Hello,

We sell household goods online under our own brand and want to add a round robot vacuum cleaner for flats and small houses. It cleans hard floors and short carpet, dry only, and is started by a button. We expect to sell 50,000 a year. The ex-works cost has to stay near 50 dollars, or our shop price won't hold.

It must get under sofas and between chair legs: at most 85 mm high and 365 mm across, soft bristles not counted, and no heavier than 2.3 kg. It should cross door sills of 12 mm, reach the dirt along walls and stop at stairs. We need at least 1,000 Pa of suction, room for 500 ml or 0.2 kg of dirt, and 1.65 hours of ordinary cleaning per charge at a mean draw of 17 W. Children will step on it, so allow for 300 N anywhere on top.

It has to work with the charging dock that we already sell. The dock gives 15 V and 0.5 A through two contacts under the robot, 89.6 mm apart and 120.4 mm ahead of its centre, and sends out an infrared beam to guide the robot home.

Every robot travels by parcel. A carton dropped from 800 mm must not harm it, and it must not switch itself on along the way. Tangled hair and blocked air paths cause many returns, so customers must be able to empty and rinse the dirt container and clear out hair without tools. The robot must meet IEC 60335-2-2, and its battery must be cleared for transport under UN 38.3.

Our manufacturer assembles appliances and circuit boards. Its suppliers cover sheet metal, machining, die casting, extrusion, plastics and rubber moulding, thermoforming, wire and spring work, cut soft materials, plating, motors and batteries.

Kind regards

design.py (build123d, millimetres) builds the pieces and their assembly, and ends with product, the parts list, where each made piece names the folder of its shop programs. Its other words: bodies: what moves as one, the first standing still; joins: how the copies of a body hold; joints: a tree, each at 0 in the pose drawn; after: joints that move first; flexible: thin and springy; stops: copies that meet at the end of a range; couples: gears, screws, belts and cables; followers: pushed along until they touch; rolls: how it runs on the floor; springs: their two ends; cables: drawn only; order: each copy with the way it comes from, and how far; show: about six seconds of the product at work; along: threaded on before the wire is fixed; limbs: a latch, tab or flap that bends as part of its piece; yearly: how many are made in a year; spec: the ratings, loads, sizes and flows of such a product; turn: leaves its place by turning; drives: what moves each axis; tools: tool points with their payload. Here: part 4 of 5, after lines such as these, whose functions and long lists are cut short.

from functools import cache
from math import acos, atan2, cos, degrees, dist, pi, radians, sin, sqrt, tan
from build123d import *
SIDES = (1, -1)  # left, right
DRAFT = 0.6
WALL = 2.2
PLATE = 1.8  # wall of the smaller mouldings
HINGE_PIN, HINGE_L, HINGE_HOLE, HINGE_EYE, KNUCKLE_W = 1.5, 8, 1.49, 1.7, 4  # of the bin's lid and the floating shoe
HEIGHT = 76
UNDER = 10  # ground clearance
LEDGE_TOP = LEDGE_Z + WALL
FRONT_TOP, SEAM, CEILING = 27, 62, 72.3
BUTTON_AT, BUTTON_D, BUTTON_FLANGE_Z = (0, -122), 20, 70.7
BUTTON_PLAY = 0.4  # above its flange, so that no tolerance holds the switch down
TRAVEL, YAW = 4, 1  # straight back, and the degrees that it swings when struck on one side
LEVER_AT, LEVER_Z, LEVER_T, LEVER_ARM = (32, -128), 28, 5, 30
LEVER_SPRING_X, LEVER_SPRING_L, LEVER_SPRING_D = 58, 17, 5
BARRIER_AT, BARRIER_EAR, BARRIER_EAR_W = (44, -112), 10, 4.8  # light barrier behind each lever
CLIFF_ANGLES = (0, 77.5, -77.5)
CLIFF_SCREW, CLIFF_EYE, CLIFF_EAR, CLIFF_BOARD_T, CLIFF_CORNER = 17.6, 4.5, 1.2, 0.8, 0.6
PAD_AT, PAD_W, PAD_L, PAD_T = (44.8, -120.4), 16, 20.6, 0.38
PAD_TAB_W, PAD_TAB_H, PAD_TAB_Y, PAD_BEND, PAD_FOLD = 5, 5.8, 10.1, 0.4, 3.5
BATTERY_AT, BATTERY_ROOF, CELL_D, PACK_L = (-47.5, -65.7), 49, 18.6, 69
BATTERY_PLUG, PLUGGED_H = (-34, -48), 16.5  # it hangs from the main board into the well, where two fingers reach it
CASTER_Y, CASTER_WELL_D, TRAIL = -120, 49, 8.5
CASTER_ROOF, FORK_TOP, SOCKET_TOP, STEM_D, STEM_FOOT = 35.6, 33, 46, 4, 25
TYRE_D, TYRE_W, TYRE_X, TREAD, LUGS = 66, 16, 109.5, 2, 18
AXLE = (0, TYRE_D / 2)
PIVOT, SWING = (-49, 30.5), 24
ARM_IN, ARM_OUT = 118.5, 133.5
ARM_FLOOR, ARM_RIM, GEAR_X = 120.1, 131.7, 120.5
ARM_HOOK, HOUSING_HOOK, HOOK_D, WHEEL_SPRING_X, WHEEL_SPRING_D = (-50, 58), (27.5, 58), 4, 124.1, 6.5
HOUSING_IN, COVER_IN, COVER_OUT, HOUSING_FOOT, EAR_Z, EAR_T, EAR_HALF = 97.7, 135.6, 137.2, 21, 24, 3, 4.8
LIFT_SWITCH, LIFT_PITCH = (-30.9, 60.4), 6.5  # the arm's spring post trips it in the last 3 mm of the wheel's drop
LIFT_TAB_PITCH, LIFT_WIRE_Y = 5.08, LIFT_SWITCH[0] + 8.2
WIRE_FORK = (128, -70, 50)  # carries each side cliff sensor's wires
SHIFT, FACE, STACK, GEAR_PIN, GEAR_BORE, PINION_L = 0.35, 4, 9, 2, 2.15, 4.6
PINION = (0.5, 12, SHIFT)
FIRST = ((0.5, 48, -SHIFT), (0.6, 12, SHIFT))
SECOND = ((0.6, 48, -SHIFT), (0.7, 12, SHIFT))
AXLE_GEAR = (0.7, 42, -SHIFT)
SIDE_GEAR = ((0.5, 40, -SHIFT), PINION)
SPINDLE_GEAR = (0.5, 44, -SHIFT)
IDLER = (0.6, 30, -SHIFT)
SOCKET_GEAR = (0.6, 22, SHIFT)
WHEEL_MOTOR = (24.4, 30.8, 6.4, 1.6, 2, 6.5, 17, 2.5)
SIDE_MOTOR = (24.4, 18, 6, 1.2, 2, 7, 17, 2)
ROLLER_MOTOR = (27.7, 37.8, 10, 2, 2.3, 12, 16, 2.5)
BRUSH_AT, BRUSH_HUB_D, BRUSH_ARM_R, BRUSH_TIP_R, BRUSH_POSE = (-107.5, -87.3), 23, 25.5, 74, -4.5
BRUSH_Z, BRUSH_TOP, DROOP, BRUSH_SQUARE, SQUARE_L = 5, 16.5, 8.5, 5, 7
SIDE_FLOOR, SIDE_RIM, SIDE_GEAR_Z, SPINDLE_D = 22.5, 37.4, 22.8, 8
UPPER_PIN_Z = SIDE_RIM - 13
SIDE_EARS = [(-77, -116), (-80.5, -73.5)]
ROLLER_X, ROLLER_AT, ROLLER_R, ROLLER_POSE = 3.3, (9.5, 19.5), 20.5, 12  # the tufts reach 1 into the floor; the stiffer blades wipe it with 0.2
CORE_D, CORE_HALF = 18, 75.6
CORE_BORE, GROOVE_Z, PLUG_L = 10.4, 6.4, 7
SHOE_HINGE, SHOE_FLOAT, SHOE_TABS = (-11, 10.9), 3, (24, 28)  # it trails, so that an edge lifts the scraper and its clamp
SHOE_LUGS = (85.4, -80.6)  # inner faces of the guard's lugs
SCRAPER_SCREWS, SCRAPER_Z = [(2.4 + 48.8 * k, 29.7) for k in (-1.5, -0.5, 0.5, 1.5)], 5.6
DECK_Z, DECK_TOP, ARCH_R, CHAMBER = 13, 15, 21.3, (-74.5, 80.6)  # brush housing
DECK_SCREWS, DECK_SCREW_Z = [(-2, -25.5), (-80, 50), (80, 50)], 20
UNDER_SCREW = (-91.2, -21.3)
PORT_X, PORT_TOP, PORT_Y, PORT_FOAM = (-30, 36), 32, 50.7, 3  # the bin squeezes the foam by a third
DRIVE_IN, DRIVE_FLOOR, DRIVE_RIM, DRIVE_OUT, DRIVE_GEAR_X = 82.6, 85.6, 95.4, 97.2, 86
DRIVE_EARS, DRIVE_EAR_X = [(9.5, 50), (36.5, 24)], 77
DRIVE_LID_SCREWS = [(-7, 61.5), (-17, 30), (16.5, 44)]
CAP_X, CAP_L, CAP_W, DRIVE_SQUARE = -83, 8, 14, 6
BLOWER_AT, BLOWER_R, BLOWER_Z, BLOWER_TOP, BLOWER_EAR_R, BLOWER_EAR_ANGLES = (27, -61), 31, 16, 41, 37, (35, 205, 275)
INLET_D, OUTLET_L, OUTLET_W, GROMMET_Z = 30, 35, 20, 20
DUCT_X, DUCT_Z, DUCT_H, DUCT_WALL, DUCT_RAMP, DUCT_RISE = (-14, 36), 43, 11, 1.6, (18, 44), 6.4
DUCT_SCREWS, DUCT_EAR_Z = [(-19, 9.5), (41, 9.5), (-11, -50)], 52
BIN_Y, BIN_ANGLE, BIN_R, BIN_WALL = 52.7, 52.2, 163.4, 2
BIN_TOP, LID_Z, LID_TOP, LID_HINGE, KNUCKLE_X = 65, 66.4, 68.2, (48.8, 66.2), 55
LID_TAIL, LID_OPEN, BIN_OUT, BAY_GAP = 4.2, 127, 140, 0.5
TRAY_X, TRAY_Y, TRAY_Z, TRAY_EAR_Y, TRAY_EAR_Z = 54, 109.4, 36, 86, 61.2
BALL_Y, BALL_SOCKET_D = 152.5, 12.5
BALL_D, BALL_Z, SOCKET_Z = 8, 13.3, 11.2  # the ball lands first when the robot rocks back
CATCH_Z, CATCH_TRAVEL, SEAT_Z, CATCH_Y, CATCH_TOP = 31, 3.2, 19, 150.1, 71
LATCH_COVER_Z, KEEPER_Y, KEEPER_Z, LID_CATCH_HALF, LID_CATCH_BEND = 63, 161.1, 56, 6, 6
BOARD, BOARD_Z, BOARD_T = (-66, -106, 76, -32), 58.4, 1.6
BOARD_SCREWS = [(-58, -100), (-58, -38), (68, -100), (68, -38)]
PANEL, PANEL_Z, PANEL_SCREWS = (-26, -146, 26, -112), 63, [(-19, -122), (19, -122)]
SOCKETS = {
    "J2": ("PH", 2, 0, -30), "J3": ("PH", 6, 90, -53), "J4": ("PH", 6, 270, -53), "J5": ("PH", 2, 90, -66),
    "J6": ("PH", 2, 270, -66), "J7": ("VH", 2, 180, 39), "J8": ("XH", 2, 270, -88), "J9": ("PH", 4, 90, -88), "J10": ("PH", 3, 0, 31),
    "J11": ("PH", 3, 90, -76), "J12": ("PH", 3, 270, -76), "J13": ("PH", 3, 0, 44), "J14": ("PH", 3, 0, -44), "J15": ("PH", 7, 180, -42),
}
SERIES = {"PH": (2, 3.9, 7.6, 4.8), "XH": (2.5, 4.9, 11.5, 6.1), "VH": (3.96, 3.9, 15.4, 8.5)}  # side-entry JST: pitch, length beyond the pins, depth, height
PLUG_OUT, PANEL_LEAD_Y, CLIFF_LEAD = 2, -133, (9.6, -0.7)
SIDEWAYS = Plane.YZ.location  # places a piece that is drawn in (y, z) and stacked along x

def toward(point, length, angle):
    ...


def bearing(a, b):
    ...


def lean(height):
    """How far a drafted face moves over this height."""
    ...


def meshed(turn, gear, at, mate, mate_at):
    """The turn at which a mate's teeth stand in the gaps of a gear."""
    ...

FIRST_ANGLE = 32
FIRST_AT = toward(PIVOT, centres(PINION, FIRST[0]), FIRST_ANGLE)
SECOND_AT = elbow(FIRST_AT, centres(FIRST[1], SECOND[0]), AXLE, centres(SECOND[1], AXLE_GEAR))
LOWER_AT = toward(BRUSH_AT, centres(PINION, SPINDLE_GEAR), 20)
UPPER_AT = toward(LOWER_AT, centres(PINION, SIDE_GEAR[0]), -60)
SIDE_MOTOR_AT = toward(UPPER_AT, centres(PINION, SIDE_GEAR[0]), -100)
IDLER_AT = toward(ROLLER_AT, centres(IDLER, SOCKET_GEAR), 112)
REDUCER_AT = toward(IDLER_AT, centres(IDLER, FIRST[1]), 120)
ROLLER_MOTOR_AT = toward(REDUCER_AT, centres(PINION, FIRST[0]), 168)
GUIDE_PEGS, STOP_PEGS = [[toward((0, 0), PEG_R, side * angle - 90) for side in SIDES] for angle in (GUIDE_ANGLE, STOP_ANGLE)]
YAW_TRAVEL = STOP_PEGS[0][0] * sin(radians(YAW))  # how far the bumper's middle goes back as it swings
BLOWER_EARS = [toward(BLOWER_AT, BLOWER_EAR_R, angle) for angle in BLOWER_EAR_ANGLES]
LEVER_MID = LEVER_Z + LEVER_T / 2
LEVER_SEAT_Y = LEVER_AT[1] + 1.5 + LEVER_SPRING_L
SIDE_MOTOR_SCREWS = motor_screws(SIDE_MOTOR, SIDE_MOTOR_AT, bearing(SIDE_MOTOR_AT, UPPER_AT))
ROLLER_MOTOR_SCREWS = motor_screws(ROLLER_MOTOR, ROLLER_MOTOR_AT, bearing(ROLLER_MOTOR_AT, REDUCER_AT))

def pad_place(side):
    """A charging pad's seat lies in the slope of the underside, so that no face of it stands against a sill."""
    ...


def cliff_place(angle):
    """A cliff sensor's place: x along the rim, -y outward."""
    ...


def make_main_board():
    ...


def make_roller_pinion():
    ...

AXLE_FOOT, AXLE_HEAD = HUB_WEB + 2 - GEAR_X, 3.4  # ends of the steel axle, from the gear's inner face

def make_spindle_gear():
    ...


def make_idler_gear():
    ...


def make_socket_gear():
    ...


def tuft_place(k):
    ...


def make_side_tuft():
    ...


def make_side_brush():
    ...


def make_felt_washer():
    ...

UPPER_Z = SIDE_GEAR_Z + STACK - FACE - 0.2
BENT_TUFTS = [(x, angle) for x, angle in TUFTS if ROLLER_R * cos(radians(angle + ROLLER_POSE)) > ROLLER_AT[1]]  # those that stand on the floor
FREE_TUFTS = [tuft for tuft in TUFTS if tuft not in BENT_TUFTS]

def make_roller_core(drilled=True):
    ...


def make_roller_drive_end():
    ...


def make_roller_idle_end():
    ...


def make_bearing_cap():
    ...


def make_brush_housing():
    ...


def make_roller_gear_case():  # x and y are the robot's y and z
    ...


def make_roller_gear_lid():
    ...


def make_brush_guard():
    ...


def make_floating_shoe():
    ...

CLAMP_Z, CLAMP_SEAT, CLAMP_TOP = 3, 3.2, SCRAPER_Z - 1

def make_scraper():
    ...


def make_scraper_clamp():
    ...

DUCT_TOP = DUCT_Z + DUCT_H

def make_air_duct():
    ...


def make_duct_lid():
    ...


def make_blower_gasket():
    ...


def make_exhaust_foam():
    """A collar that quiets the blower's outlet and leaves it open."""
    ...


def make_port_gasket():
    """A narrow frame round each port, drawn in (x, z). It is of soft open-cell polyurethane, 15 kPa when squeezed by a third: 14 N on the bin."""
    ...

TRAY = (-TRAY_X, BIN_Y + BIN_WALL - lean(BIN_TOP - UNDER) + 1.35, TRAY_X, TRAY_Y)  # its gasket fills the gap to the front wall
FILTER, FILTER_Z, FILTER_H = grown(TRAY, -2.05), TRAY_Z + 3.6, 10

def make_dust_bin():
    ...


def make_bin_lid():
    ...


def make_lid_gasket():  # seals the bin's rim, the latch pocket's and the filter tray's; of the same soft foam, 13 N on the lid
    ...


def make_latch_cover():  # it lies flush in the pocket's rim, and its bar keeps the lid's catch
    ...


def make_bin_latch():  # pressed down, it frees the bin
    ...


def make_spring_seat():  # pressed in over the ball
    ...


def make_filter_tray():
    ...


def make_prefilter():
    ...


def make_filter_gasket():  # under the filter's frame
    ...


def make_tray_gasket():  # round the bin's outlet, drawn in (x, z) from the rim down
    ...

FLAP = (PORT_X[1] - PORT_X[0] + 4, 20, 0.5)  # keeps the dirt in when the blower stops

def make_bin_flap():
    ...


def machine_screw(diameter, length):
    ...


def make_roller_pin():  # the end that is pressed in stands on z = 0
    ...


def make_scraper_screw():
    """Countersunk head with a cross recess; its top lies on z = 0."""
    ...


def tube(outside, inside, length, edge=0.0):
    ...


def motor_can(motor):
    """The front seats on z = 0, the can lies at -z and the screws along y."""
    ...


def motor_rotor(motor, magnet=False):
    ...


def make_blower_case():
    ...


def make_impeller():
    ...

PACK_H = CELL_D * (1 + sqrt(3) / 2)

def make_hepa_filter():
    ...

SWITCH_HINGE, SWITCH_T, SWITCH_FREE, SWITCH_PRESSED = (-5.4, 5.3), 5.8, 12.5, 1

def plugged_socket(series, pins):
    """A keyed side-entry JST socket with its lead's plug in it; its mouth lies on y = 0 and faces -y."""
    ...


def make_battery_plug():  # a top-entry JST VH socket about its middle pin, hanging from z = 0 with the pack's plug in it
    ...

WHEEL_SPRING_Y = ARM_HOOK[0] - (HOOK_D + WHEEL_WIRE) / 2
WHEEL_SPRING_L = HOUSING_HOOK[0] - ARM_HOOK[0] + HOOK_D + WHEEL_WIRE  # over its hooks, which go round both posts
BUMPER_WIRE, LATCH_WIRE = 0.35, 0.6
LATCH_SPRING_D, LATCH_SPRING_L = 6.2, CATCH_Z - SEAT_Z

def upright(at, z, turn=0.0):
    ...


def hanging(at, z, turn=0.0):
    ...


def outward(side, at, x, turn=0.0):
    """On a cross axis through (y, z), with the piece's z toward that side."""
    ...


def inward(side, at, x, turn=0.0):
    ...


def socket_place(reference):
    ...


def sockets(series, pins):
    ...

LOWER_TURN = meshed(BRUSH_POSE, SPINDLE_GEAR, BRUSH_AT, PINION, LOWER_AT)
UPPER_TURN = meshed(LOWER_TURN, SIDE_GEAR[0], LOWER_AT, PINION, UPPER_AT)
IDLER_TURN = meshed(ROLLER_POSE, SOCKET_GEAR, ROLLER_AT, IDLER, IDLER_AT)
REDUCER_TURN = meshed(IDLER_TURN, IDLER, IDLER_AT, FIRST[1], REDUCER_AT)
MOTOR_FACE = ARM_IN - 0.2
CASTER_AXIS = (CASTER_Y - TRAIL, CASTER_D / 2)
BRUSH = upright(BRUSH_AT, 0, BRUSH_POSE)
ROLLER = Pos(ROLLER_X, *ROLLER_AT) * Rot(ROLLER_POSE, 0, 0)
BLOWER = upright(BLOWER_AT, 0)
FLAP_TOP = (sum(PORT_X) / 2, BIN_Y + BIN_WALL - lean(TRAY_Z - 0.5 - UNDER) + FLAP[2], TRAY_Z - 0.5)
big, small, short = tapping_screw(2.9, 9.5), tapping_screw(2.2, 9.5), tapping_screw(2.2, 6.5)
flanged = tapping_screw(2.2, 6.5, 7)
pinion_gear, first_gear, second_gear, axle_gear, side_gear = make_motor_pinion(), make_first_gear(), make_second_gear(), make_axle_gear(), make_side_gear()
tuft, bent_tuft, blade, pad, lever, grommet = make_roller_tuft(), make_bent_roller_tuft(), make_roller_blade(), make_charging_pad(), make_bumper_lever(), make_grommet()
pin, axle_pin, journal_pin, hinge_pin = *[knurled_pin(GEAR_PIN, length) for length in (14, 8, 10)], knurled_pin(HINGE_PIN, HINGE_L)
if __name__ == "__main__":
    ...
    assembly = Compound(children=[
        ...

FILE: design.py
        *[upright(at, SIDE_FLOOR - 0.1) * short for at in SIDE_EARS],  # Side drive screw
        hanging(SIDE_MOTOR_AT, SIDE_RIM + PLATE, bearing(SIDE_MOTOR_AT, UPPER_AT)) * motor_can(SIDE_MOTOR),  # Side motor-1
        hanging(SIDE_MOTOR_AT, SIDE_RIM + PLATE) * motor_rotor(SIDE_MOTOR),  # Side rotor-1
        *[hanging(at, SIDE_RIM) * machine_screw(2, 4) for at in SIDE_MOTOR_SCREWS],  # Side motor screw
        hanging(SIDE_MOTOR_AT, SIDE_RIM - 0.4, meshed(UPPER_TURN, SIDE_GEAR[0], UPPER_AT, PINION, SIDE_MOTOR_AT)) * pinion_gear,  # Motor pinion-3
        hanging(UPPER_AT, UPPER_Z + STACK, UPPER_TURN) * side_gear,  # Side gear-1
        hanging(LOWER_AT, SIDE_GEAR_Z + STACK, LOWER_TURN) * side_gear,  # Side gear-2
        upright(BRUSH_AT, SIDE_GEAR_Z, BRUSH_POSE) * make_spindle_gear(),  # Spindle gear-1

        upright(UPPER_AT, UPPER_PIN_Z) * pin,  # Gear pin-5
        upright(LOWER_AT, LEDGE_TOP) * pin,  # Gear pin-6
        hanging(BRUSH_AT, SIDE_RIM) * journal_pin,  # Journal pin-1
        upright(BRUSH_AT, BRUSH_TOP) * make_felt_washer(),  # Felt washer-1
        BRUSH * make_side_brush(),  # Side brush-1
        *[BRUSH * tuft_place(k) * make_side_tuft() for k in range(3)],  # Side tuft
        Location() * make_brush_housing(),  # Brush housing-1
        *[upright(at, DECK_SCREW_Z + 2) * big for at in DECK_SCREWS],  # Housing screw
        hanging(UNDER_SCREW, UNDER + 2.6) * big,  # Housing screw-4
        SIDEWAYS * make_roller_gear_case(),  # Roller gear case-1
        SIDEWAYS * make_roller_gear_lid(),  # Roller gear lid-1
        *[inward(1, at, DRIVE_IN) * small for at in DRIVE_LID_SCREWS],  # Roller lid screw
        *[Pos(DRIVE_EAR_X, y, z + WALL) * big for y, z in DRIVE_EARS],  # Roller drive screw
        outward(1, ROLLER_MOTOR_AT, DRIVE_IN, bearing(ROLLER_MOTOR_AT, REDUCER_AT)) * motor_can(ROLLER_MOTOR),  # Roller motor-1
        outward(1, ROLLER_MOTOR_AT, DRIVE_IN) * motor_rotor(ROLLER_MOTOR),  # Roller rotor-1
        *[outward(1, at, DRIVE_FLOOR) * machine_screw(2.5, 6) for at in ROLLER_MOTOR_SCREWS],  # Roller motor screw
        outward(1, ROLLER_MOTOR_AT, DRIVE_GEAR_X + STACK - PINION_L, meshed(REDUCER_TURN, FIRST[0], REDUCER_AT, PINION, ROLLER_MOTOR_AT)) * make_roller_pinion(),  # Roller pinion-1
        inward(1, REDUCER_AT, DRIVE_GEAR_X + STACK, REDUCER_TURN) * first_gear,  # First gear-3
        outward(1, IDLER_AT, DRIVE_GEAR_X, IDLER_TURN) * make_idler_gear(),  # Idler gear-1
        outward(1, ROLLER_AT, DRIVE_GEAR_X, ROLLER_POSE) * make_socket_gear(),  # Socket gear-1
        outward(1, REDUCER_AT, DRIVE_IN + 0.4) * pin,  # Gear pin-7
        outward(1, IDLER_AT, DRIVE_IN) * axle_pin,  # Axle pin-3
        inward(1, ROLLER_AT, DRIVE_OUT) * journal_pin,  # Journal pin-2
        ROLLER * make_roller_core(),  # Roller core-1
        *[ROLLER * Rot(turn - 90, 0, 0) * blade for turn in (0, 180)],  # Roller blade
        *[ROLLER * Pos(x, 0, 0) * Rot(angle, 0, 0) * tuft for x, angle in FREE_TUFTS],  # Roller tuft
        *[ROLLER * Pos(x, 0, 0) * Rot(angle, 0, 0) * bent_tuft for x, angle in BENT_TUFTS],  # Bent roller tuft
        ROLLER * Pos(CORE_HALF, 0, 0) * Rot(0, 90, 0) * make_roller_drive_end(),  # Roller drive end-1
        ROLLER * Pos(-CORE_HALF, 0, 0) * Rot(0, -90, 0) * make_roller_idle_end(),  # Roller idle end-1
        ROLLER * Pos(PLUG_L - CORE_HALF, 0, 0) * Rot(0, -90, 0) * make_roller_pin(),  # Roller pin-1
        outward(1, ROLLER_AT, CAP_X) * make_bearing_cap(),  # Bearing cap-1
        inward(1, ROLLER_AT, CAP_X + CAP_L) * tube(6, 3.04, 6, 0.3),  # Roller bush-1
        Location() * make_brush_guard(),  # Brush guard-1
        Location() * make_floating_shoe(),  # Floating shoe-1
        *[inward(side, SHOE_HINGE, abs(x) + KNUCKLE_W) * hinge_pin for side, x in zip(SIDES, SHOE_LUGS)],  # Shoe pin
        Location() * make_scraper(),  # Scraper-1
        Location() * make_scraper_clamp(),  # Scraper clamp-1
        *[hanging(at, CLAMP_SEAT) * make_scraper_screw() for at in SCRAPER_SCREWS],  # Scraper screw
        BLOWER * make_blower_case(),  # Blower-1
        BLOWER * make_impeller(),  # Impeller-1
        *[upright(at, GROMMET_Z) * grommet for at in BLOWER_EARS],  # Grommet
        *[upright(at, GROMMET_Z + 5.6) * flanged for at in BLOWER_EARS],  # Blower screw
        outward(1, (BLOWER_AT[1] - BLOWER_R + OUTLET_W / 2, (BLOWER_Z + BLOWER_TOP) / 2), BLOWER_AT[0] + OUTLET_L) * make_exhaust_foam(),  # Exhaust foam-1
        Location() * make_air_duct(),  # Air duct-1
        Location() * make_duct_lid(),  # Duct lid-1
        *[upright(at, DUCT_TOP) * short for at in DUCT_SCREWS],  # Duct screw
        hanging(BLOWER_AT, DUCT_Z) * make_blower_gasket(),  # Blower gasket-1
        Pos(0, PORT_Y + lean(DECK_Z) + PORT_FOAM - 0.02, 0) * Rot(90 + DRAFT, 0, 0) * make_port_gasket(),  # Port gasket-1
        Pos(0, 0, BOARD_Z) * make_main_board(),  # Main board-1
        *[upright(at, BOARD_Z + BOARD_T) * short for at in BOARD_SCREWS],  # Board screw
        upright(BATTERY_PLUG, BOARD_Z) * make_battery_plug(),  # Battery plug-1
        *[place * plugged_socket("VH", 2) for place in sockets("VH", 2)],  # Roller plug
        *[place * plugged_socket("XH", 2) for place in sockets("XH", 2)],  # Side motor plug
        *[place * plugged_socket("PH", 2) for place in sockets("PH", 2)],  # Two-pin plug
        *[place * plugged_socket("PH", 3) for place in sockets("PH", 3)],  # Sensor plug
        *[place * plugged_socket("PH", 4) for place in sockets("PH", 4)],  # Blower plug
        *[place * plugged_socket("PH", 6) for place in sockets("PH", 6)],  # Wheel plug
        *[place * plugged_socket("PH", 7) for place in sockets("PH", 7)],  # Button plug
        Location() * make_dust_bin(),  # Dust bin-1
        Location() * make_bin_lid(),  # Bin lid-1
        Pos(0, 0, LID_Z - 2) * make_lid_gasket(),  # Lid gasket-1
        *[inward(side, LID_HINGE, KNUCKLE_X + KNUCKLE_W) * hinge_pin for side in SIDES],  # Hinge pin
        Location() * make_filter_tray(),  # Filter tray-1
        Pos(0, 0, TRAY_Z + 1.6) * make_prefilter(),  # Prefilter-1
        Pos(0, 0, TRAY_Z + 1.6) * make_filter_gasket(),  # Filter gasket-1
        Pos(0, TRAY[1], BIN_TOP) * Rot(90 + DRAFT, 0, 0) * make_tray_gasket(),  # Tray gasket-1
        Pos(0, 0, FILTER_Z) * make_hepa_filter(),  # HEPA filter-1
        Pos(FLAP_TOP) * Rot(90 + DRAFT, 0, 0) * make_bin_flap(),  # Bin flap-1
        Location() * make_bin_latch(),  # Bin latch-1
        Location() * make_latch_cover(),  # Latch cover-1
        Pos(0, BALL_Y, SEAT_Z) * tube(LATCH_SPRING_D, LATCH_SPRING_D - 2 * LATCH_WIRE, LATCH_SPRING_L),  # Latch spring-1
        Pos(0, BALL_Y, 0) * make_spring_seat(),  # Spring seat-1
        Pos(0, BALL_Y, BALL_Z) * Sphere(BALL_D / 2),  # Rear ball-1
    ])


def copies(name, first, last=None):
    return [f"{name}-{k}" for k in range(first, (last or first) + 1)]


def made(name, material, finish, **more):
    return {name: {"folder": name.lower().replace(" ", "_"), "material": material, "finish": finish, **more}}


def motor_pieces(name, bought, motor, grams, shaft_grams):
    holes = [{"male": False, "d": motor[7], "pitch": {2: 0.4, 2.5: 0.45}[motor[7]], "from": [0, side * motor[6] / 2, 0], "to": [0, side * motor[6] / 2, -4]} for side in SIDES]
    return {f"{name} motor": {"bought": bought, "material": "steel", "finish": "zinc steel", "grams": grams, "threads": holes}, f"{name} rotor": {"bought": bought, "material": "steel", "finish": "steel", "grams": shaft_grams}}


def hinge(name, on, at, axis, **more):
    return {"name": name, "type": "hinge", "on": on, "moves": name, "at": list(at), "axis": list(axis), **more}


def slide(name, on, at, axis, travel, **more):
    return {"name": name, "type": "slide", "on": on, "moves": name, "at": list(at), "axis": list(axis), "range": [0, travel], **more}


def geared(follows, drive, small, large, between):
    return {"follows": follows, "drive": drive, "ratio": -large[1] / small[1], "between": between}


def put(names, way=None, travel=40, **more):
    names = [names] if isinstance(names, str) else names
    return {"put": names, **({"from": list(way), "travel": travel} if way else {}), **more}


def group(name, *steps):
    return {"group": name, "steps": list(steps)}


UP, DOWN, LEFT, RIGHT, AHEAD, BEHIND = (0, 0, 1), (0, 0, -1), (1, 0, 0), (-1, 0, 0), (0, -1, 0), (0, 1, 0)
HANDS = [(1, "left", "Left", 1), (-1, "right", "Right", 2)]  # side, its names, and the number of its copies
BLACK, GLOSS, SMOKE = "#2b2b2b plastic", "#141414 plastic", "#41474a plastic"
WHEEL_MOTOR_NAME = "brushed DC motor 370, 12 V, 7000 rpm, 1.4 A stall, with knurled shaft and Hall encoder"
BLOWER_NAME = "brushless blower motor with impeller, scroll and driver, 62 mm, 12 V 11 W, 1300 Pa"
LIFT_SWITCH_NAME = "lever microswitch, D2F size, 3 A 125 V"
TACT_NAME = "tactile switch 6 x 6 x 5, surface mount, 1.6 N"
FLANGED = {"bought": "washer-head tapping screw 2.2 x 6.5", "material": "steel", "finish": "zinc steel", "grams": 0.4, "threads": [{"male": True, "d": 2.2, "pitch": -1, "from": [0, 0, 0], "to": [0, 0, -6.5]}]}
PLUGS = {"Roller plug": ("VH", 2), "Side motor plug": ("XH", 2), "Two-pin plug": ("PH", 2), "Sensor plug": ("PH", 3), "Blower plug": ("PH", 4), "Wheel plug": ("PH", 6), "Button plug": ("PH", 7)}
PLUG_COPIES = [copy for name, kind in PLUGS.items() for copy in copies(name, 1, len(sockets(*kind)))]
TUFT_COPIES = copies("Roller tuft", 1, len(FREE_TUFTS)) + copies("Bent roller tuft", 1, len(BENT_TUFTS))


def wheel_module(side, hand, title, n):
    out, back = (side, 0, 0), (-side, 0, 0)
    return [
        group(f"{hand} lid", put(f"{title} arm lid-1"), put(f"Axle pin-{n}", back, 12)),
        group(f"{hand} wheel", put(f"Wheel hub-{n}"), put(f"Tyre-{n}", out, 20)),
        group(f"{hand} axle", put(f"Wheel axle-{n}"), put(f"Axle gear-{n}", out, 20)),
        group(f"{hand} arm", put(f"{title} gear arm-1"), put(f"Axle bush-{n}", back, 30), put(copies("Gear pin", 2 * n - 1, 2 * n), out, 20),
              put([f"Wheel motor-{n}", f"Wheel rotor-{n}", f"Wheel encoder-{n}"], back), put(copies("Wheel motor screw", 2 * n - 1, 2 * n), out, 20),
              put(f"Motor pinion-{n}", out, 20), put(f"@{hand} axle", out), put(f"First gear-{n}", out, 20), put(f"Second gear-{n}", out, 20),
              put(f"@{hand} lid", out, 20), put(copies("Arm screw", 4 * n - 3, 4 * n), out, 15), put(f"@{hand} wheel", back), put(f"Hub screw-{n}", back, 30)),
        group(f"{hand} cover", put(f"{title} housing cover-1"), put([f"Lift switch-{n}", f"Lift switch lever-{n}"], back, 12), put(copies("Lift switch screw", 2 * n - 1, 2 * n), back, 15)),
        group(f"{hand} module", put(f"{title} wheel housing-1"), put(f"@{hand} arm", out, 60), put(f"Wheel spring-{n}", out, 20), put(f"@{hand} cover", out, 20), put(copies("Cover screw", 3 * n - 2, 3 * n), out, 15)),
        put(f"@{hand} module", UP, 70),
        put(copies("Module screw", 3 * n - 2, 3 * n), UP, 60),
    ]


def plug_pin(reference, pin, out=0.0):
    """A point in front of a plug on the main board; pin counts from the plug's middle."""
    pitch, _, _, height = SERIES[SOCKETS[reference][0]]
    return (socket_place(reference) * Pos(pin * pitch, -PLUG_OUT - out, height / 2)).position


def wire(diameter, colour, points, body="frame"):
    """Straight runs from point to point, with bends of over three diameters; its far end may ride on another body."""
    ways = [(b - a).normalized() for a, b in zip(points, points[1:])]
    through = [(points[0], ways[0])]
    for corner, before, after in zip(points[1:], ways, ways[1:]):
        reach = 3.2 * diameter * tan(radians(before.get_angle(after)) / 2)
        through += [(corner - before * reach, before), (corner + after * reach, after)]
    through.append((points[-1], ways[-1]))
    bodies = ["frame"] * (len(through) - 2) + [body] * 2
    return {"d": diameter, "finish": f"{colour} plastic", "through": [[on, [round(v, 2) for v in at], [round(v, 3) for v in way]] for on, (at, way) in zip(bodies, through)]}


def lead(reference, pin, out, diameter, colour, *corners):
    """One wire, straight out of its plug and then from corner to corner."""
    return wire(diameter, colour, [plug_pin(reference, pin), plug_pin(reference, pin, out), *map(Vector, corners)])


def harness(reference, out, diameter, *corners, body="frame"):
    """All wires of a plug, gathered to a round bundle."""
    count = SOCKETS[reference][1]
    line = [plug_pin(reference, 0), plug_pin(reference, 0, out), *map(Vector, corners)]
    ways = [(b - a).normalized() for a, b in zip(line, line[1:])]
    wires = []
    for k, colour in enumerate(("red", "black", "yellow", "white", "green", "blue", "orange")[:count]):
        aside = Vector(0, 0, 0.53 * diameter / sin(pi / count)).rotate(Axis((0, 0, 0), ways[0]), 360 * k / count)
        points = [plug_pin(reference, k - (count - 1) / 2)]
        for corner, before, after in zip(line[1:], ways, [*ways[1:], ways[-1]]):
            mitre = (before + after).normalized()
            points.append(corner + aside - before * (aside.dot(mitre) / before.dot(mitre)))
            aside -= mitre * 2 * aside.dot(mitre)
        wires.append(wire(diameter, colour, points, body))
    return wires


def battery_wire(pin, colour):
    """Its 90 mm are folded in the well, so that the pack is laid beside the robot before it is unplugged."""
    (x, y), lane, low, high = BATTERY_PLUG, BATTERY_PLUG[0] + 1.8 - 2 * pin, 36, BATTERY_ROOF - 1.9
    y, far, root = y - SERIES["VH"][0] * pin, BATTERY_AT[1] - PACK_L / 2 + 3, BATTERY_AT[1] - 2.5 * pin
    corners = [(x, y, BOARD_Z - PLUGGED_H), (lane, y, low), (lane, far, low), (lane, far, high), (lane, root - 8, high), (*toward((BATTERY_AT[0], root), CELL_D / 2 * sqrt(0.5), 0), UNDER + PLATE + PACK_H - CELL_D / 2 * (1 - sqrt(0.5)))]
    return wire(1.7, colour, [Vector(corner) for corner in corners])


def button_wire(pin):
    """A core of the flat lead. Its 230 mm let the top lie beside the robot while it is plugged; the slack is folded over the main board."""
    x, high, low, gap = SOCKETS["J15"][3] - 2 * pin, 68.4, 53, (BOARD[1] + PANEL[3]) / 2
    corners = [(x, 3, high), (x, -68, high), (-2 * pin, gap + 5, high), (-2 * pin, gap, high), (-2 * pin, gap, low), (-2 * pin, PANEL_LEAD_Y, low), (-2 * pin, PANEL_LEAD_Y, PANEL_Z)]
    return lead("J15", pin, 3 - BOARD[3] - PLUG_OUT, 0.9, "white", *corners)


def pad_tab(side):
    return tuple((pad_place(side) * Pos(0, PAD_T + PAD_BEND - PAD_TAB_Y, WALL + PAD_T)).position)


def cliff_lead(angle, z):
    return tuple((cliff_place(angle) * Pos(*CLIFF_LEAD, z)).position)


CLIFF_TOP = FRONT_TOP + CLIFF_EAR + CLIFF_BOARD_T
ENCODER_AT, ENCODER_X = toward(PIVOT, 8.5, FIRST_ANGLE), MOTOR_FACE - WHEEL_MOTOR[1] - 8
SIDE_TABS = [toward(SIDE_MOTOR_AT, side * SIDE_MOTOR[0] / 3, bearing(SIDE_MOTOR_AT, UPPER_AT)) for side in SIDES]
ROLLER_TABS = [toward(ROLLER_MOTOR_AT, side * ROLLER_MOTOR[0] / 3, bearing(ROLLER_MOTOR_AT, REDUCER_AT)) for side in SIDES]
SIDE_TAB_Z, ROLLER_TAB_X = SIDE_RIM + PLATE + SIDE_MOTOR[1] + 2, DRIVE_IN - ROLLER_MOTOR[1] - 2
SWITCH_X, SWITCH_TAB_Y = COVER_IN - SWITCH_T / 2, LIFT_SWITCH[0] + 5

product = {
    "name": "Round robot vacuum cleaner",
    "yearly": 50000,
    "pieces": {
        **{key: piece for name in (
            "Chassis", "Top shell", "Bumper", "Bumper strip", "Battery hatch", "Cliff holder", "Left wheel housing", "Right wheel housing", "Left housing cover", "Right housing cover",
            "Side gear lid", "Brush housing", "Roller gear lid", "Brush guard", "Floating shoe", "Scraper clamp", "Air duct", "Duct lid", "Bin latch",
        ) for key, piece in made(name, "ABS", BLACK).items()},
        **{key: piece for name in ("Bumper cap", "Caster fork", "Wheel hub") for key, piece in made(name, "ABS", GLOSS).items()},
        **{key: piece for name in ("Left gear arm", "Right gear arm", "Left arm lid", "Right arm lid", "Side gear case") for key, piece in made(name, "PA6-GF30", GLOSS).items()},
        **{key: piece for name in ("Motor pinion", "Roller pinion", "Second gear", "Spindle gear", "Idler gear") for key, piece in made(name, "acetal (POM)", "white plastic").items()},
        **{key: piece for name in ("First gear", "Axle gear", "Side gear", "Socket gear") for key, piece in made(name, "PA6", "#e6dfc4 plastic").items()},
        **{key: piece for name in ("Caster roller", "Caster bush", "Roller drive end", "Roller idle end", "Bearing cap", "Spring seat", "Bumper lever") for key, piece in made(name, "acetal (POM)", BLACK).items()},
        **{key: piece for name in ("Dust bin", "Bin lid", "Latch cover") for key, piece in made(name, "PC", SMOKE).items()},
        **{key: piece for name in ("Battery pad", "Blower gasket", "Exhaust foam", "Port gasket", "Lid gasket", "Tray gasket", "Filter gasket", "Prefilter") for key, piece in made(name, "foam", "dark grey foam").items()},
        **{key: piece for name in ("Main board", "Button board", "Cliff board") for key, piece in made(name, "FR4", "green plastic").items()},
        **{key: piece for name in ("Bumper spring", "Wheel spring") for key, piece in made(name, "spring steel", "steel").items()},
        **made("Roller gear case", "PBT-GF30", GLOSS),
        **made("Latch spring", "stainless steel 304", "stainless steel"),  # the bin is rinsed
        **made("Trim plate", "PC", GLOSS),
        **made("Button", "PC", "#8a8f92 plastic"),
        **made("Dock window", "PC", "#1d1418 plastic"),
        **made("Cliff window", "PC", "#54404a plastic"),
        **made("Black cliff window", "PC", "#2e2b2c plastic", folder="cliff_window"),
        **made("Charging pad", "brass C260", "nickel", set=True),
        **made("Caster stem", "cold-heading steel C10C", "zinc steel"),
        **made("Wheel axle", "stainless steel 303", "stainless steel", threads=[{"male": False, "d": 3, "pitch": 0.5, "from": [0, 0, AXLE_FOOT], "to": [0, 0, AXLE_FOOT + 7]}]),
        **made("Tyre", "TPE", "#1c1c1c rubber"),
        **made("Side brush", "TPU", "#2b2b2b rubber"),
        **made("Felt washer", "felt", "grey felt"),
        **made("Roller core", "ABS", "#4a4a4a plastic"),
        **made("Roller blade", "TPU", "#4a4a4a rubber"),
        **made("Scraper", "TPE", "#3a3a3a rubber"),
        **made("Filter tray", "ABS", "grey plastic"),
        **made("Bin flap", "rubber EPDM", "grey rubber"),
        **motor_pieces("Wheel", WHEEL_MOTOR_NAME, WHEEL_MOTOR, 50, 2.5),
        **motor_pieces("Side", "brushed DC motor 320, 12 V, 7500 rpm, 0.5 A stall, with knurled shaft", SIDE_MOTOR, 27, 0.7),
        **motor_pieces("Roller", "brushed DC motor RS-385, 12 V, 9500 rpm, 4.3 A stall, with knurled shaft", ROLLER_MOTOR, 74, 1.7),
        "Wheel encoder": {"bought": WHEEL_MOTOR_NAME, "material": "FR4", "finish": "green plastic", "grams": 2},
        "Blower": {"bought": BLOWER_NAME, "material": "PA6-GF30", "finish": "#d8d8d0 plastic", "grams": 70},
        "Impeller": {"bought": BLOWER_NAME, "material": "PA6-GF30", "finish": "white plastic", "grams": 25},
        "Battery": {"bought": "lithium-ion pack, 3 x 18650, 10.8 V 3500 mAh, with protection board and thermistor", "material": "PVC", "finish": "blue plastic", "grams": 160},
        "HEPA filter": {"bought": "pleated filter with pull tab, class 11, frame 104 x 50 x 10", "material": "PP", "finish": "white plastic", "grams": 14},
        "Lift switch": {"bought": LIFT_SWITCH_NAME, "material": "pbt", "finish": "black plastic", "grams": 0.5},
        "Lift switch lever": {"bought": LIFT_SWITCH_NAME, "material": "stainless steel 301", "finish": "stainless steel", "grams": 0.1},
        "Button switch": {"bought": TACT_NAME, "material": "pa6", "finish": "black plastic", "grams": 0.25},
        "Button switch plunger": {"bought": TACT_NAME, "material": "pom", "finish": "grey plastic", "grams": 0.03},
        "Bump sensor": {"bought": "slotted light barrier, 4 mm gap, beam 2 mm inside the jaws, horizontal aperture 0.5 x 2, 3.3 V, with lead", "material": "PC", "finish": "black plastic", "grams": 1.2},
        **{name: {"bought": f"JST {series} connector, {pins} pins, socket and plug", "material": "PA6", "finish": "white plastic", "grams": {"PH": 0.15, "XH": 0.3, "VH": 0.7}[series] * pins} for name, (series, pins) in PLUGS.items()},
        "Battery plug": {"bought": "JST VH connector, 3 pins, top entry, socket and plug", "material": "PA6", "finish": "white plastic", "grams": 2},
        "Side tuft": {"bought": "tuft of nylon bristles, 56 long", "material": "PA6", "finish": "#a5a5a5 plastic", "grams": 0.3, "flexible": True},
        **{name: {"bought": "tuft of nylon bristles, 2.2 x 15, folded round a staple", "material": "PA6", "finish": GLOSS, "grams": 0.04, "flexible": True} for name in ("Roller tuft", "Bent roller tuft")},
        "Axle bush": {"bought": "sintered bronze bush 8 x 12 x 8", "material": "sintered bronze", "finish": "bronze", "grams": 3.3},
        "Roller bush": {"bought": "sintered bronze bush 3 x 6 x 6", "material": "sintered bronze", "finish": "bronze", "grams": 0.8},
        "Grommet": {"bought": "anti-vibration grommet 9 x 5.6 for a 6.4 hole", "material": "rubber", "finish": "black rubber", "grams": 0.3},
        "Rear ball": {"bought": "acetal ball 8", "material": "acetal (POM)", "finish": BLACK, "grams": 0.4},
        "Caster clip": {"bought": "DIN6799 3.2"},
        "Caster pin": {"bought": "ISO2338 2.5x30"},
        **{name: {"bought": "stainless pin 1.5 x 8, knurled at one end", "material": "stainless steel 303", "finish": "stainless steel", "grams": 0.11} for name in ("Hinge pin", "Shoe pin")},
        "Roller pin": {"bought": "hardened and ground pin 3 x 16 with a head of 5 x 1", "material": "steel", "finish": "steel", "grams": 1},
        **{name: {"bought": f"hardened and ground pin {size}, knurled at one end", "material": "steel", "finish": "steel", "grams": grams}
           for name, size, grams in (("Gear pin", "2 x 14", 0.35), ("Axle pin", "2 x 8", 0.2), ("Journal pin", "2 x 10", 0.25))},
        **{name: {"bought": f"ISO7045 {size}"} for name, size in (("Wheel motor screw", "M2.5x5"), ("Side motor screw", "M2x4"), ("Roller motor screw", "M2.5x6"), ("Hub screw", "M3x8"))},  # with a dry nylon patch that locks the thread, since liquid locker can crack ABS
        **{f"{name} screw": {"bought": "TAPPING 2.9x9.5", "finish": "blackened steel"} for name in ("Shell", "Module", "Roller drive")},
        **{f"{name} screw": {"bought": "TAPPING 2.9x9.5", "finish": "zinc steel"} for name in ("Hatch", "Housing")},
        "Strip screw": {"bought": "TAPPING 2.2x6.5", "finish": "zinc steel"},
        **{f"{name} screw": {"bought": "TAPPING 2.2x9.5", "finish": "blackened steel"} for name in ("Cover", "Arm", "Side lid", "Roller lid")},
        **{f"{name} screw": {"bought": "TAPPING 2.2x6.5", "finish": "blackened steel"} for name in ("Button board", "Bump sensor", "Cliff", "Side drive", "Duct", "Board")},
        "Lift switch screw": {"bought": "pan-head screw for plastics 2 x 10", "material": "steel", "finish": "zinc steel", "grams": 0.3,
                              "threads": [{"male": True, "d": 2, "pitch": -0.8, "from": [0, 0, 0], "to": [0, 0, -10]}]},
        "Scraper screw": {"bought": "countersunk screw for plastics 2.2 x 6.5", "material": "steel", "finish": "blackened steel", "grams": 0.2,
                          "threads": [{"male": True, "d": 2.2, "pitch": -1, "from": [0, 0, -0.8], "to": [0, 0, -6.5]}]},
        "Lever screw": FLANGED,
        "Blower screw": FLANGED,
    },
    "bodies": {
        "frame": ["Chassis-1"],
        **{name: members for _, hand, title, n in HANDS for name, members in {
            f"{hand} arm": [f"{title} gear arm-1", f"{title} arm lid-1", f"Wheel motor-{n}", f"Wheel encoder-{n}", f"Axle pin-{n}", f"Axle bush-{n}",
                            *copies("Arm screw", 4 * n - 3, 4 * n), *copies("Wheel motor screw", 2 * n - 1, 2 * n), *copies("Gear pin", 2 * n - 1, 2 * n)],
            f"{hand} wheel": [f"Axle gear-{n}", f"Wheel axle-{n}", f"Wheel hub-{n}", f"Tyre-{n}", f"Hub screw-{n}"],
            f"{hand} second gear": [f"Second gear-{n}"],
            f"{hand} first gear": [f"First gear-{n}"],
            f"{hand} rotor": [f"Wheel rotor-{n}", f"Motor pinion-{n}"],
            f"{hand} lift switch": [f"Lift switch lever-{n}"],
            f"{hand} lever": [f"Bumper lever-{n}"],
        }.items()},
        "caster": ["Caster fork-1", "Caster stem-1", "Caster clip-1", "Caster pin-1"],
        "caster roller": ["Caster roller-1"],
        "side brush": ["Spindle gear-1", "Side brush-1", *copies("Side tuft", 1, 3)],
        "lower side gear": ["Side gear-2"],
        "upper side gear": ["Side gear-1"],
        "side rotor": ["Side rotor-1", "Motor pinion-3"],
        "roller": ["Roller core-1", "Roller drive end-1", "Roller idle end-1", "Roller pin-1", "Socket gear-1", *copies("Roller blade", 1, 2), *TUFT_COPIES],
        "idler": ["Idler gear-1"],
        "roller first gear": ["First gear-3"],
        "roller rotor": ["Roller rotor-1", "Roller pinion-1"],
        "impeller": ["Impeller-1"],
        "shoe": ["Floating shoe-1", "Scraper-1", "Scraper clamp-1", *copies("Scraper screw", 1, 4)],
        "bumper": ["Bumper-1", "Bumper cap-1", "Dock window-1", "Bumper strip-1", *copies("Strip screw", 1, 8)],
        "button": ["Button-1"],
        "button switch": ["Button switch plunger-1"],
        "bin": ["Dust bin-1", "Filter tray-1", "Tray gasket-1", "Filter gasket-1", "Prefilter-1", "HEPA filter-1", "Bin flap-1", "Latch cover-1", "Spring seat-1", "Latch spring-1", *copies("Hinge pin", 1, 2)],
        "bin lid": ["Bin lid-1", "Lid gasket-1"],
        "bin latch": ["Bin latch-1"],
        "rear ball": ["Rear ball-1"],
    },
    "joins": [
        *[[a, b, "press"] for _, _, title, n in HANDS for a, b in (
            (f"Axle bush-{n}", f"{title} gear arm-1"), (f"Gear pin-{2 * n - 1}", f"{title} gear arm-1"), (f"Gear pin-{2 * n}", f"{title} gear arm-1"), (f"Axle pin-{n}", f"{title} arm lid-1"),
            (f"Motor pinion-{n}", f"Wheel rotor-{n}"), (f"Tyre-{n}", f"Wheel hub-{n}"),
            (f"Hinge pin-{n}", "Dust bin-1"), (f"Shoe pin-{n}", "Brush guard-1"), (f"Gear pin-{4 + n}", "Side gear case-1"))],
        *[[a, b, "press"] for a, b in (
            ("Caster stem-1", "Caster fork-1"), ("Motor pinion-3", "Side rotor-1"), ("Roller pinion-1", "Roller rotor-1"), ("Side brush-1", "Spindle gear-1"),
            ("Gear pin-7", "Roller gear case-1"), ("Axle pin-3", "Roller gear case-1"),
            ("Journal pin-1", "Side gear lid-1"), ("Journal pin-2", "Roller gear lid-1"), ("Roller drive end-1", "Roller core-1"), ("Roller idle end-1", "Roller core-1"),
            ("Roller pin-1", "Roller idle end-1"), ("Roller bush-1", "Bearing cap-1"), ("Spring seat-1", "Dust bin-1"))],
        *[[tuft, "Roller core-1", "press"] for tuft in TUFT_COPIES],  # each is folded round a wire staple that bites into its hole
        *[["Side brush-1", tuft, "overmould"] for tuft in copies("Side tuft", 1, 3)],
        *[[f"Axle gear-{n}", f"Wheel axle-{n}", "overmould"] for *_, n in HANDS],
        *[[a, b, "glue"] for a, b in (
            ("Trim plate-1", "Top shell-1"), ("Dock window-1", "Bumper-1"), ("Battery pad-1", "Chassis-1"), ("Felt washer-1", "Chassis-1"), ("Exhaust foam-1", "Blower-1"),
            ("Blower gasket-1", "Air duct-1"), ("Port gasket-1", "Brush housing-1"), ("Lid gasket-1", "Bin lid-1"), ("Bin flap-1", "Dust bin-1"),
            ("Tray gasket-1", "Filter tray-1"), ("Filter gasket-1", "Filter tray-1"), ("Port gasket-1", "Air duct-1"), ("Roller blade-1", "Roller core-1"), ("Roller blade-2", "Roller core-1"))],
        *[[a, b, "weld"] for a, b in (("Bumper cap-1", "Bumper-1"), ("Duct lid-1", "Air duct-1"), ("Latch cover-1", "Dust bin-1"))],  # by ultrasound; the first of each pair carries the energy director, which melts
        *[[plug, "Main board-1", "solder"] for plug in (*PLUG_COPIES, "Battery plug-1")],  # only the socket is soldered; its plug, drawn with it, pulls out
        ["Button switch-1", "Button board-1", "solder"],
        ["Brush guard-1", "Brush housing-1", "snap"],
        ["HEPA filter-1", "Filter tray-1", "snap"],
        ["Filter tray-1", "Dust bin-1", "snap"],
        ["Caster bush-1", "Chassis-1", "snap"],
        ["Caster pin-1", "Caster fork-1", "snap"],
        *[[pad, "Chassis-1", "stake"] for pad in copies("Charging pad", 1, 2)],
    ],

    "joints": [
        *[joint for side, hand, _, _ in HANDS for joint in (
            hinge(f"{hand} arm", "frame", (side * ARM_IN, *PIVOT), RIGHT, range=[0, SWING], lifted=True),
            hinge(f"{hand} wheel", f"{hand} arm", (side * TYRE_X, *AXLE), LEFT),
            hinge(f"{hand} second gear", f"{hand} arm", (side * GEAR_X, *SECOND_AT), LEFT),
            hinge(f"{hand} first gear", f"{hand} arm", (side * GEAR_X, *FIRST_AT), LEFT),
            hinge(f"{hand} rotor", f"{hand} arm", (side * GEAR_X, *PIVOT), LEFT),
            hinge(f"{hand} lift switch", "frame", (side * SWITCH_X, LIFT_SWITCH[0] - SWITCH_HINGE[1], LIFT_SWITCH[1] - SWITCH_HINGE[0]), LEFT, range=[0, SWITCH_FREE - SWITCH_PRESSED]),
            hinge(f"{hand} lever", "frame", (side * LEVER_AT[0], LEVER_AT[1], LEVER_MID), (0, 0, side), range=[0, 12]),
        )],
        hinge("caster", "frame", (0, CASTER_Y, SOCKET_TOP - 6), UP),
        hinge("caster roller", "caster", (0, *CASTER_AXIS), LEFT),
        hinge("side brush", "frame", (*BRUSH_AT, LEDGE_TOP), UP),
        hinge("lower side gear", "frame", (*LOWER_AT, UPPER_Z), UP),
        hinge("upper side gear", "frame", (*UPPER_AT, UPPER_Z + FACE), UP),
        hinge("side rotor", "frame", (*SIDE_MOTOR_AT, SIDE_RIM), UP),
        hinge("roller", "frame", (ROLLER_X, *ROLLER_AT), LEFT),
        hinge("idler", "frame", (DRIVE_GEAR_X, *IDLER_AT), LEFT),
        hinge("roller first gear", "frame", (DRIVE_GEAR_X, *REDUCER_AT), LEFT),
        hinge("roller rotor", "frame", (DRIVE_GEAR_X, *ROLLER_MOTOR_AT), LEFT),
        hinge("impeller", "frame", (*BLOWER_AT, GROMMET_Z), UP),
        hinge("shoe", "frame", (ROLLER_X, *SHOE_HINGE), LEFT, range=[0, SHOE_FLOAT]),
        # a knock on one side swings the bumper about its guide pegs: that side's lever goes back 2.8 and the other 0.6
        {"name": "bumper", "type": "turn-slide", "on": "frame", "moves": "bumper", "at": [0, GUIDE_PEGS[0][1], LEDGE_TOP], "axis": list(BEHIND), "about": list(UP),
         "range": {"slide": [0, TRAVEL], "turn": [-YAW, YAW]}, "after": {"bumper.slide": YAW_TRAVEL}},
        slide("button", "frame", (*BUTTON_AT, HEIGHT), DOWN, 0.3, range=[-BUTTON_PLAY, 0.3]),
        slide("button switch", "frame", (*BUTTON_AT, PANEL_Z + BOARD_T + 5), DOWN, 0.3),
        slide("bin", "frame", (0, BALL_Y, 40), BEHIND, BIN_OUT, comes_out=True, after={"bin latch": CATCH_TRAVEL}),
        slide("bin latch", "bin", (0, BALL_Y, CATCH_Z), DOWN, CATCH_TRAVEL),
        hinge("bin lid", "bin", (0, *LID_HINGE), LEFT, range=[0, LID_OPEN], after={"bin latch": CATCH_TRAVEL, "bin": BIN_OUT, "lid catch": LID_CATCH_BEND}, holds_by=["Bin lid-1", "Latch cover-1"]),
        {"name": "rear ball", "type": "ball", "on": "bin", "moves": "rear ball", "at": [0, BALL_Y, BALL_Z], "axis": list(UP), "range": [-90, 90]},  # it rolls freely every way
    ],
    "stops": [
        *[{"joint": f"{hand} arm", "at": at, "between": [f"{title} arm lid-1", f"{title} housing cover-1"]} for _, hand, title, _ in HANDS for at in (0, SWING)],
        {"joint": "bumper.slide", "at": 0, "between": ["Bumper strip-1", "Chassis-1"]},
        {"joint": "bumper.slide", "at": TRAVEL, "between": ["Bumper-1", "Chassis-1"]},
        {"joint": "shoe", "at": 0, "between": ["Floating shoe-1", "Brush guard-1"]},
        {"joint": "shoe", "at": SHOE_FLOAT, "between": ["Floating shoe-1", "Brush housing-1"]},
        {"joint": "bin lid", "at": LID_OPEN, "between": ["Bin lid-1", "Dust bin-1"]},
        {"joint": "bin latch", "at": 0, "between": ["Bin latch-1", "Latch cover-1"]},
        {"joint": "bin latch", "at": CATCH_TRAVEL, "between": ["Bin latch-1", "Dust bin-1"]},
    ],
    "couples": [
        *[couple for _, hand, _, n in HANDS for couple in (
            geared(f"{hand} second gear", f"{hand} wheel", SECOND[1], AXLE_GEAR, [f"Second gear-{n}", f"Axle gear-{n}"]),
            geared(f"{hand} first gear", f"{hand} second gear", FIRST[1], SECOND[0], [f"First gear-{n}", f"Second gear-{n}"]),
            geared(f"{hand} rotor", f"{hand} first gear", PINION, FIRST[0], [f"Motor pinion-{n}", f"First gear-{n}"]),
        )],
        geared("lower side gear", "side brush", PINION, SPINDLE_GEAR, ["Side gear-2", "Spindle gear-1"]),
        geared("upper side gear", "lower side gear", PINION, SIDE_GEAR[0], ["Side gear-1", "Side gear-2"]),
        geared("side rotor", "upper side gear", PINION, SIDE_GEAR[0], ["Motor pinion-3", "Side gear-1"]),
        geared("idler", "roller", IDLER, SOCKET_GEAR, ["Idler gear-1", "Socket gear-1"]),
        geared("roller first gear", "idler", FIRST[1], IDLER, ["First gear-3", "Idler gear-1"]),
        geared("roller rotor", "roller first gear", PINION, FIRST[0], ["Roller pinion-1", "First gear-3"]),
    ],
    "followers": [
        *[{"joint": f"{hand} lever", "between": [f"Bumper lever-{n}", "Bumper-1"], "toward": -1} for _, hand, _, n in HANDS],
        *[{"joint": f"{hand} lift switch", "between": [f"Lift switch lever-{n}", f"{title} gear arm-1"], "toward": -1} for _, hand, title, n in HANDS],
        {"joint": "button switch", "between": ["Button switch plunger-1", "Button-1"], "toward": -1},
    ],
    "limbs": [
        {"name": "flap", "of": "Bin flap-1", "box": [[-FLAP[0], -FLAP[1] - 1, -1], [FLAP[0], -3.5, 1]], "at": [FLAP_TOP[0], FLAP_TOP[1], FLAP_TOP[2] - 3.5], "axis": list(LEFT), "range": [0, 60]},
        {"name": "lid catch", "of": "Bin lid-1", "box": [[-LID_CATCH_HALF - 1, KEEPER_Y - 3, KEEPER_Z - 4], [LID_CATCH_HALF + 1, BIN_R, LID_Z - 0.1]],
         "at": [0, KEEPER_Y - 0.85, LID_Z], "axis": list(RIGHT), "range": [0, LID_CATCH_BEND]},
    ],
    "springs": [
        *[{"copy": f"Wheel spring-{n}", "from": [f"{hand} arm", [side * WHEEL_SPRING_X, WHEEL_SPRING_Y, ARM_HOOK[1]]],
           "to": ["frame", [side * WHEEL_SPRING_X, WHEEL_SPRING_Y + WHEEL_SPRING_L, ARM_HOOK[1]]]} for side, hand, _, n in HANDS],
        *[{"copy": f"Bumper spring-{n}", "from": ["frame", [side * LEVER_SPRING_X, LEVER_SEAT_Y, LEVER_MID]],
           "to": [f"{hand} lever", [side * LEVER_SPRING_X, LEVER_SEAT_Y - LEVER_SPRING_L, LEVER_MID]]} for side, hand, _, n in HANDS],
        {"copy": "Latch spring-1", "from": ["bin", [0, BALL_Y, SEAT_Z]], "to": ["bin latch", [0, BALL_Y, CATCH_Z]]},
    ],
    # Rails: battery 10.8 V, 2.5 A with all drives running and 4.7 A with all at their limits, on J1 (10 A) under the board, through a slow fuse of 6.3 A and the main switch, a MOSFET that the button turns on and the controller holds or drops.
    # Dock 15 V 0.5 A, from the pads on J2 through the charger and its shunt to the pack. 3.3 V 0.5 A from the step-down converter, which the switched battery or the dock feeds through a diode each, so that a flat pack is charged too.
    # Wheel motors (1.4 A stall): an H-bridge each that limits them to 0.6 A, J3 and J4, whose six cores also carry the Hall encoders' supply and both channels to the controller.
    # Roller motor (4.3 A stall, J7, 10 A) and side motor (0.5 A, J8, a series of its own, so that no switch's lead fits it): a low-side MOSFET, a shunt and a flyback diode each; the controller cuts off a jammed one at 2 A and 0.35 A. Blower (1 A, own driver, J9): supply, speed and tacho.
    # Cliff sensors J10 to J12 and bump sensors J13, J14, all with one pin-out: the controller pulses their emitters and takes the dark reading off the lit one.
    # Other inputs: lift switches J5, J6; button, lamp and dock receivers J15. The button and either lift switch stop all drives.
    "cables": [
        *[battery_wire(pin, colour) for pin, colour in ((-1, "red"), (0, "yellow"), (1, "black"))],
        lead("J2", 0.5, 8, 1.1, "red", (-29, -128, 43), (PAD_AT[0], -132.6, 43), pad_tab(1)),
        lead("J2", -0.5, 8, 1.1, "black", (-PAD_AT[0], -132.6, 43), pad_tab(-1)),
        *[core for reference, out, (side, hand, _, _) in zip(("J3", "J4"), (10, 20), HANDS)
          for core in harness(reference, out, 1, (side * 88, -53, 47.5), (side * 73, -53, 47.5), (side * 73, *ENCODER_AT), (side * ENCODER_X, *ENCODER_AT), body=f"{hand} arm")],
        *[lead(reference, side * pin, 12, 0.8, "blue", (side * 100, y, z), (side * 141.2, y, z), (side * 141.2, LIFT_WIRE_Y, z), (side * SWITCH_X, LIFT_WIRE_Y, z), (side * SWITCH_X, SWITCH_TAB_Y, z))
          for reference, side in zip(("J5", "J6"), SIDES) for pin, y, z in ((0.5, -68.2, LIFT_SWITCH[1] + LIFT_TAB_PITCH), (-0.5, -68.2, LIFT_SWITCH[1]))],
        lead("J7", -0.5, 21.7, 1.2, "red", (38.4, *ROLLER_TABS[0]), (ROLLER_TAB_X, *ROLLER_TABS[0])),
        lead("J7", 0.5, 11, 1.2, "black", (37.8, -19, 56), (38.4, *ROLLER_TABS[1]), (ROLLER_TAB_X, *ROLLER_TABS[1])),
        *[lead("J8", pin, 8, 0.9, colour, (*tab, 63.4), (*tab, SIDE_TAB_Z)) for pin, colour, tab in zip((-0.5, 0.5), ("red", "black"), SIDE_TABS)],
        *harness("J9", 9, 1, (87, -88, 42), (78, -62, 20), (68, -56, 20), (57.6, -56, 20)),
        *harness("J10", 10, 0.8, (31, -124, 50), cliff_lead(0, 47), cliff_lead(0, CLIFF_TOP)),
        *[core for reference, side, angle in zip(("J11", "J12"), SIDES, CLIFF_ANGLES[1:])
          for core in harness(reference, 10, 0.8, (side * 104, *WIRE_FORK[1:]), (side * 141.5, *WIRE_FORK[1:]), cliff_lead(angle, 46), cliff_lead(angle, CLIFF_TOP))],
        *[core for reference, side in zip(("J13", "J14"), SIDES)
          for core in harness(reference, 9, 0.8, (side * BARRIER_AT[0], BARRIER_AT[1], 44), (side * BARRIER_AT[0], BARRIER_AT[1], LEVER_MID + 5))],
        *[button_wire(pin) for pin in range(-3, 4)],
    ],
    "rolls": {"along": list(AHEAD), "wheels": [["left wheel", "Tyre-1"], ["right wheel", "Tyre-2"], ["caster roller", "Caster roller-1"]]},
    "drives": [
        *[{"joint": f"{hand} wheel", "by": [f"Wheel motor-{n}", f"Wheel rotor-{n}"], "rated": 0.15, "peak": 0.37, "speed": 540} for _, hand, _, n in HANDS],  # 56:1; the peak is that of 0.6 A
        {"joint": "side brush", "by": ["Side motor-1", "Side rotor-1"], "rated": 0.03, "peak": 0.15, "speed": 840},  # 41:1
        {"joint": "roller", "by": ["Roller motor-1", "Roller rotor-1"], "rated": 0.047, "peak": 0.12, "speed": 5800},  # 7.3:1; the peak is that of 2 A; it turns as the wheels do, and sweeps the dirt up the scraper
        {"joint": "impeller", "by": ["Blower-1", "Impeller-1"], "rated": 0.005, "peak": 0.01, "speed": 84000},
    ],
    "tools": [{"on": "Dust bin-1", "at": [0, 100, 25], "payload_kg": 0.2}],
    "order": [
        put("Chassis-1"),
        *[put(f"Charging pad-{n}", -pad_place(side).z_axis.direction, 15) for side, _, _, n in HANDS],
        put("Felt washer-1", DOWN, 15),
        put("Battery pad-1", DOWN, 45),
        put([*copies("Cliff window", 1, 2), "Black cliff window-1"], UP, 50),
        put(copies("Cliff holder", 1, 3), UP, 50),
        put(copies("Cliff board", 1, 3), UP),
        put(copies("Cliff screw", 1, 6), UP),
        group("caster pin", put("Caster roller-1"), put("Caster pin-1", LEFT)),
        group("caster", put("Caster fork-1"), put("Caster stem-1", UP, 20), put("@caster pin", DOWN, 30), put("Caster bush-1", UP, 20), put("Caster clip-1", AHEAD, 10)),
        put("@caster", DOWN, 45),
        put(copies("Bumper lever", 1, 2), UP),
        put(copies("Lever screw", 1, 2), UP),
        put(copies("Bumper spring", 1, 2), UP),
        put(copies("Bump sensor", 1, 2), path=[[0, 0, 1.1], [0, 2.5, 0], [0, 0, 40]]),
        put(copies("Bump sensor screw", 1, 2), UP),
        *[step for hand in HANDS for step in wheel_module(*hand)],
        group("side lid", put("Side gear lid-1"), put("Journal pin-1", DOWN, 15), put(["Side motor-1", "Side rotor-1"], UP, 15), put(copies("Side motor screw", 1, 2), DOWN, 15), put("Motor pinion-3", DOWN, 15)),
        group("side drive", put("Side gear case-1"), put(copies("Gear pin", 5, 6), UP, 25), put("Spindle gear-1", UP), put("Side gear-2", UP, 25), put("Side gear-1", UP, 25),
              put("@side lid", UP, 20), put(copies("Side lid screw", 1, 3), UP)),
        put("@side drive", UP, 60),
        put(copies("Side drive screw", 1, 2), UP, 50),
        group("roller lid", put("Roller gear lid-1"), put("Journal pin-2", RIGHT, 20)),
        group("roller drive", put("Roller gear case-1"), put(["Gear pin-7", "Axle pin-3"], LEFT, 20), put(["Roller motor-1", "Roller rotor-1"], RIGHT, 25), put(copies("Roller motor screw", 1, 2), LEFT, 20),
              put("Roller pinion-1", LEFT, 20), put("Socket gear-1", LEFT, 20), put("Idler gear-1", LEFT, 20), put("First gear-3", LEFT, 20), put("@roller lid", LEFT, 20), put(copies("Roller lid screw", 1, 3), RIGHT, 50)),
        group("brush housing", put("Brush housing-1"), put("@roller drive", LEFT, 60), put(copies("Roller drive screw", 1, 2), UP, 50)),
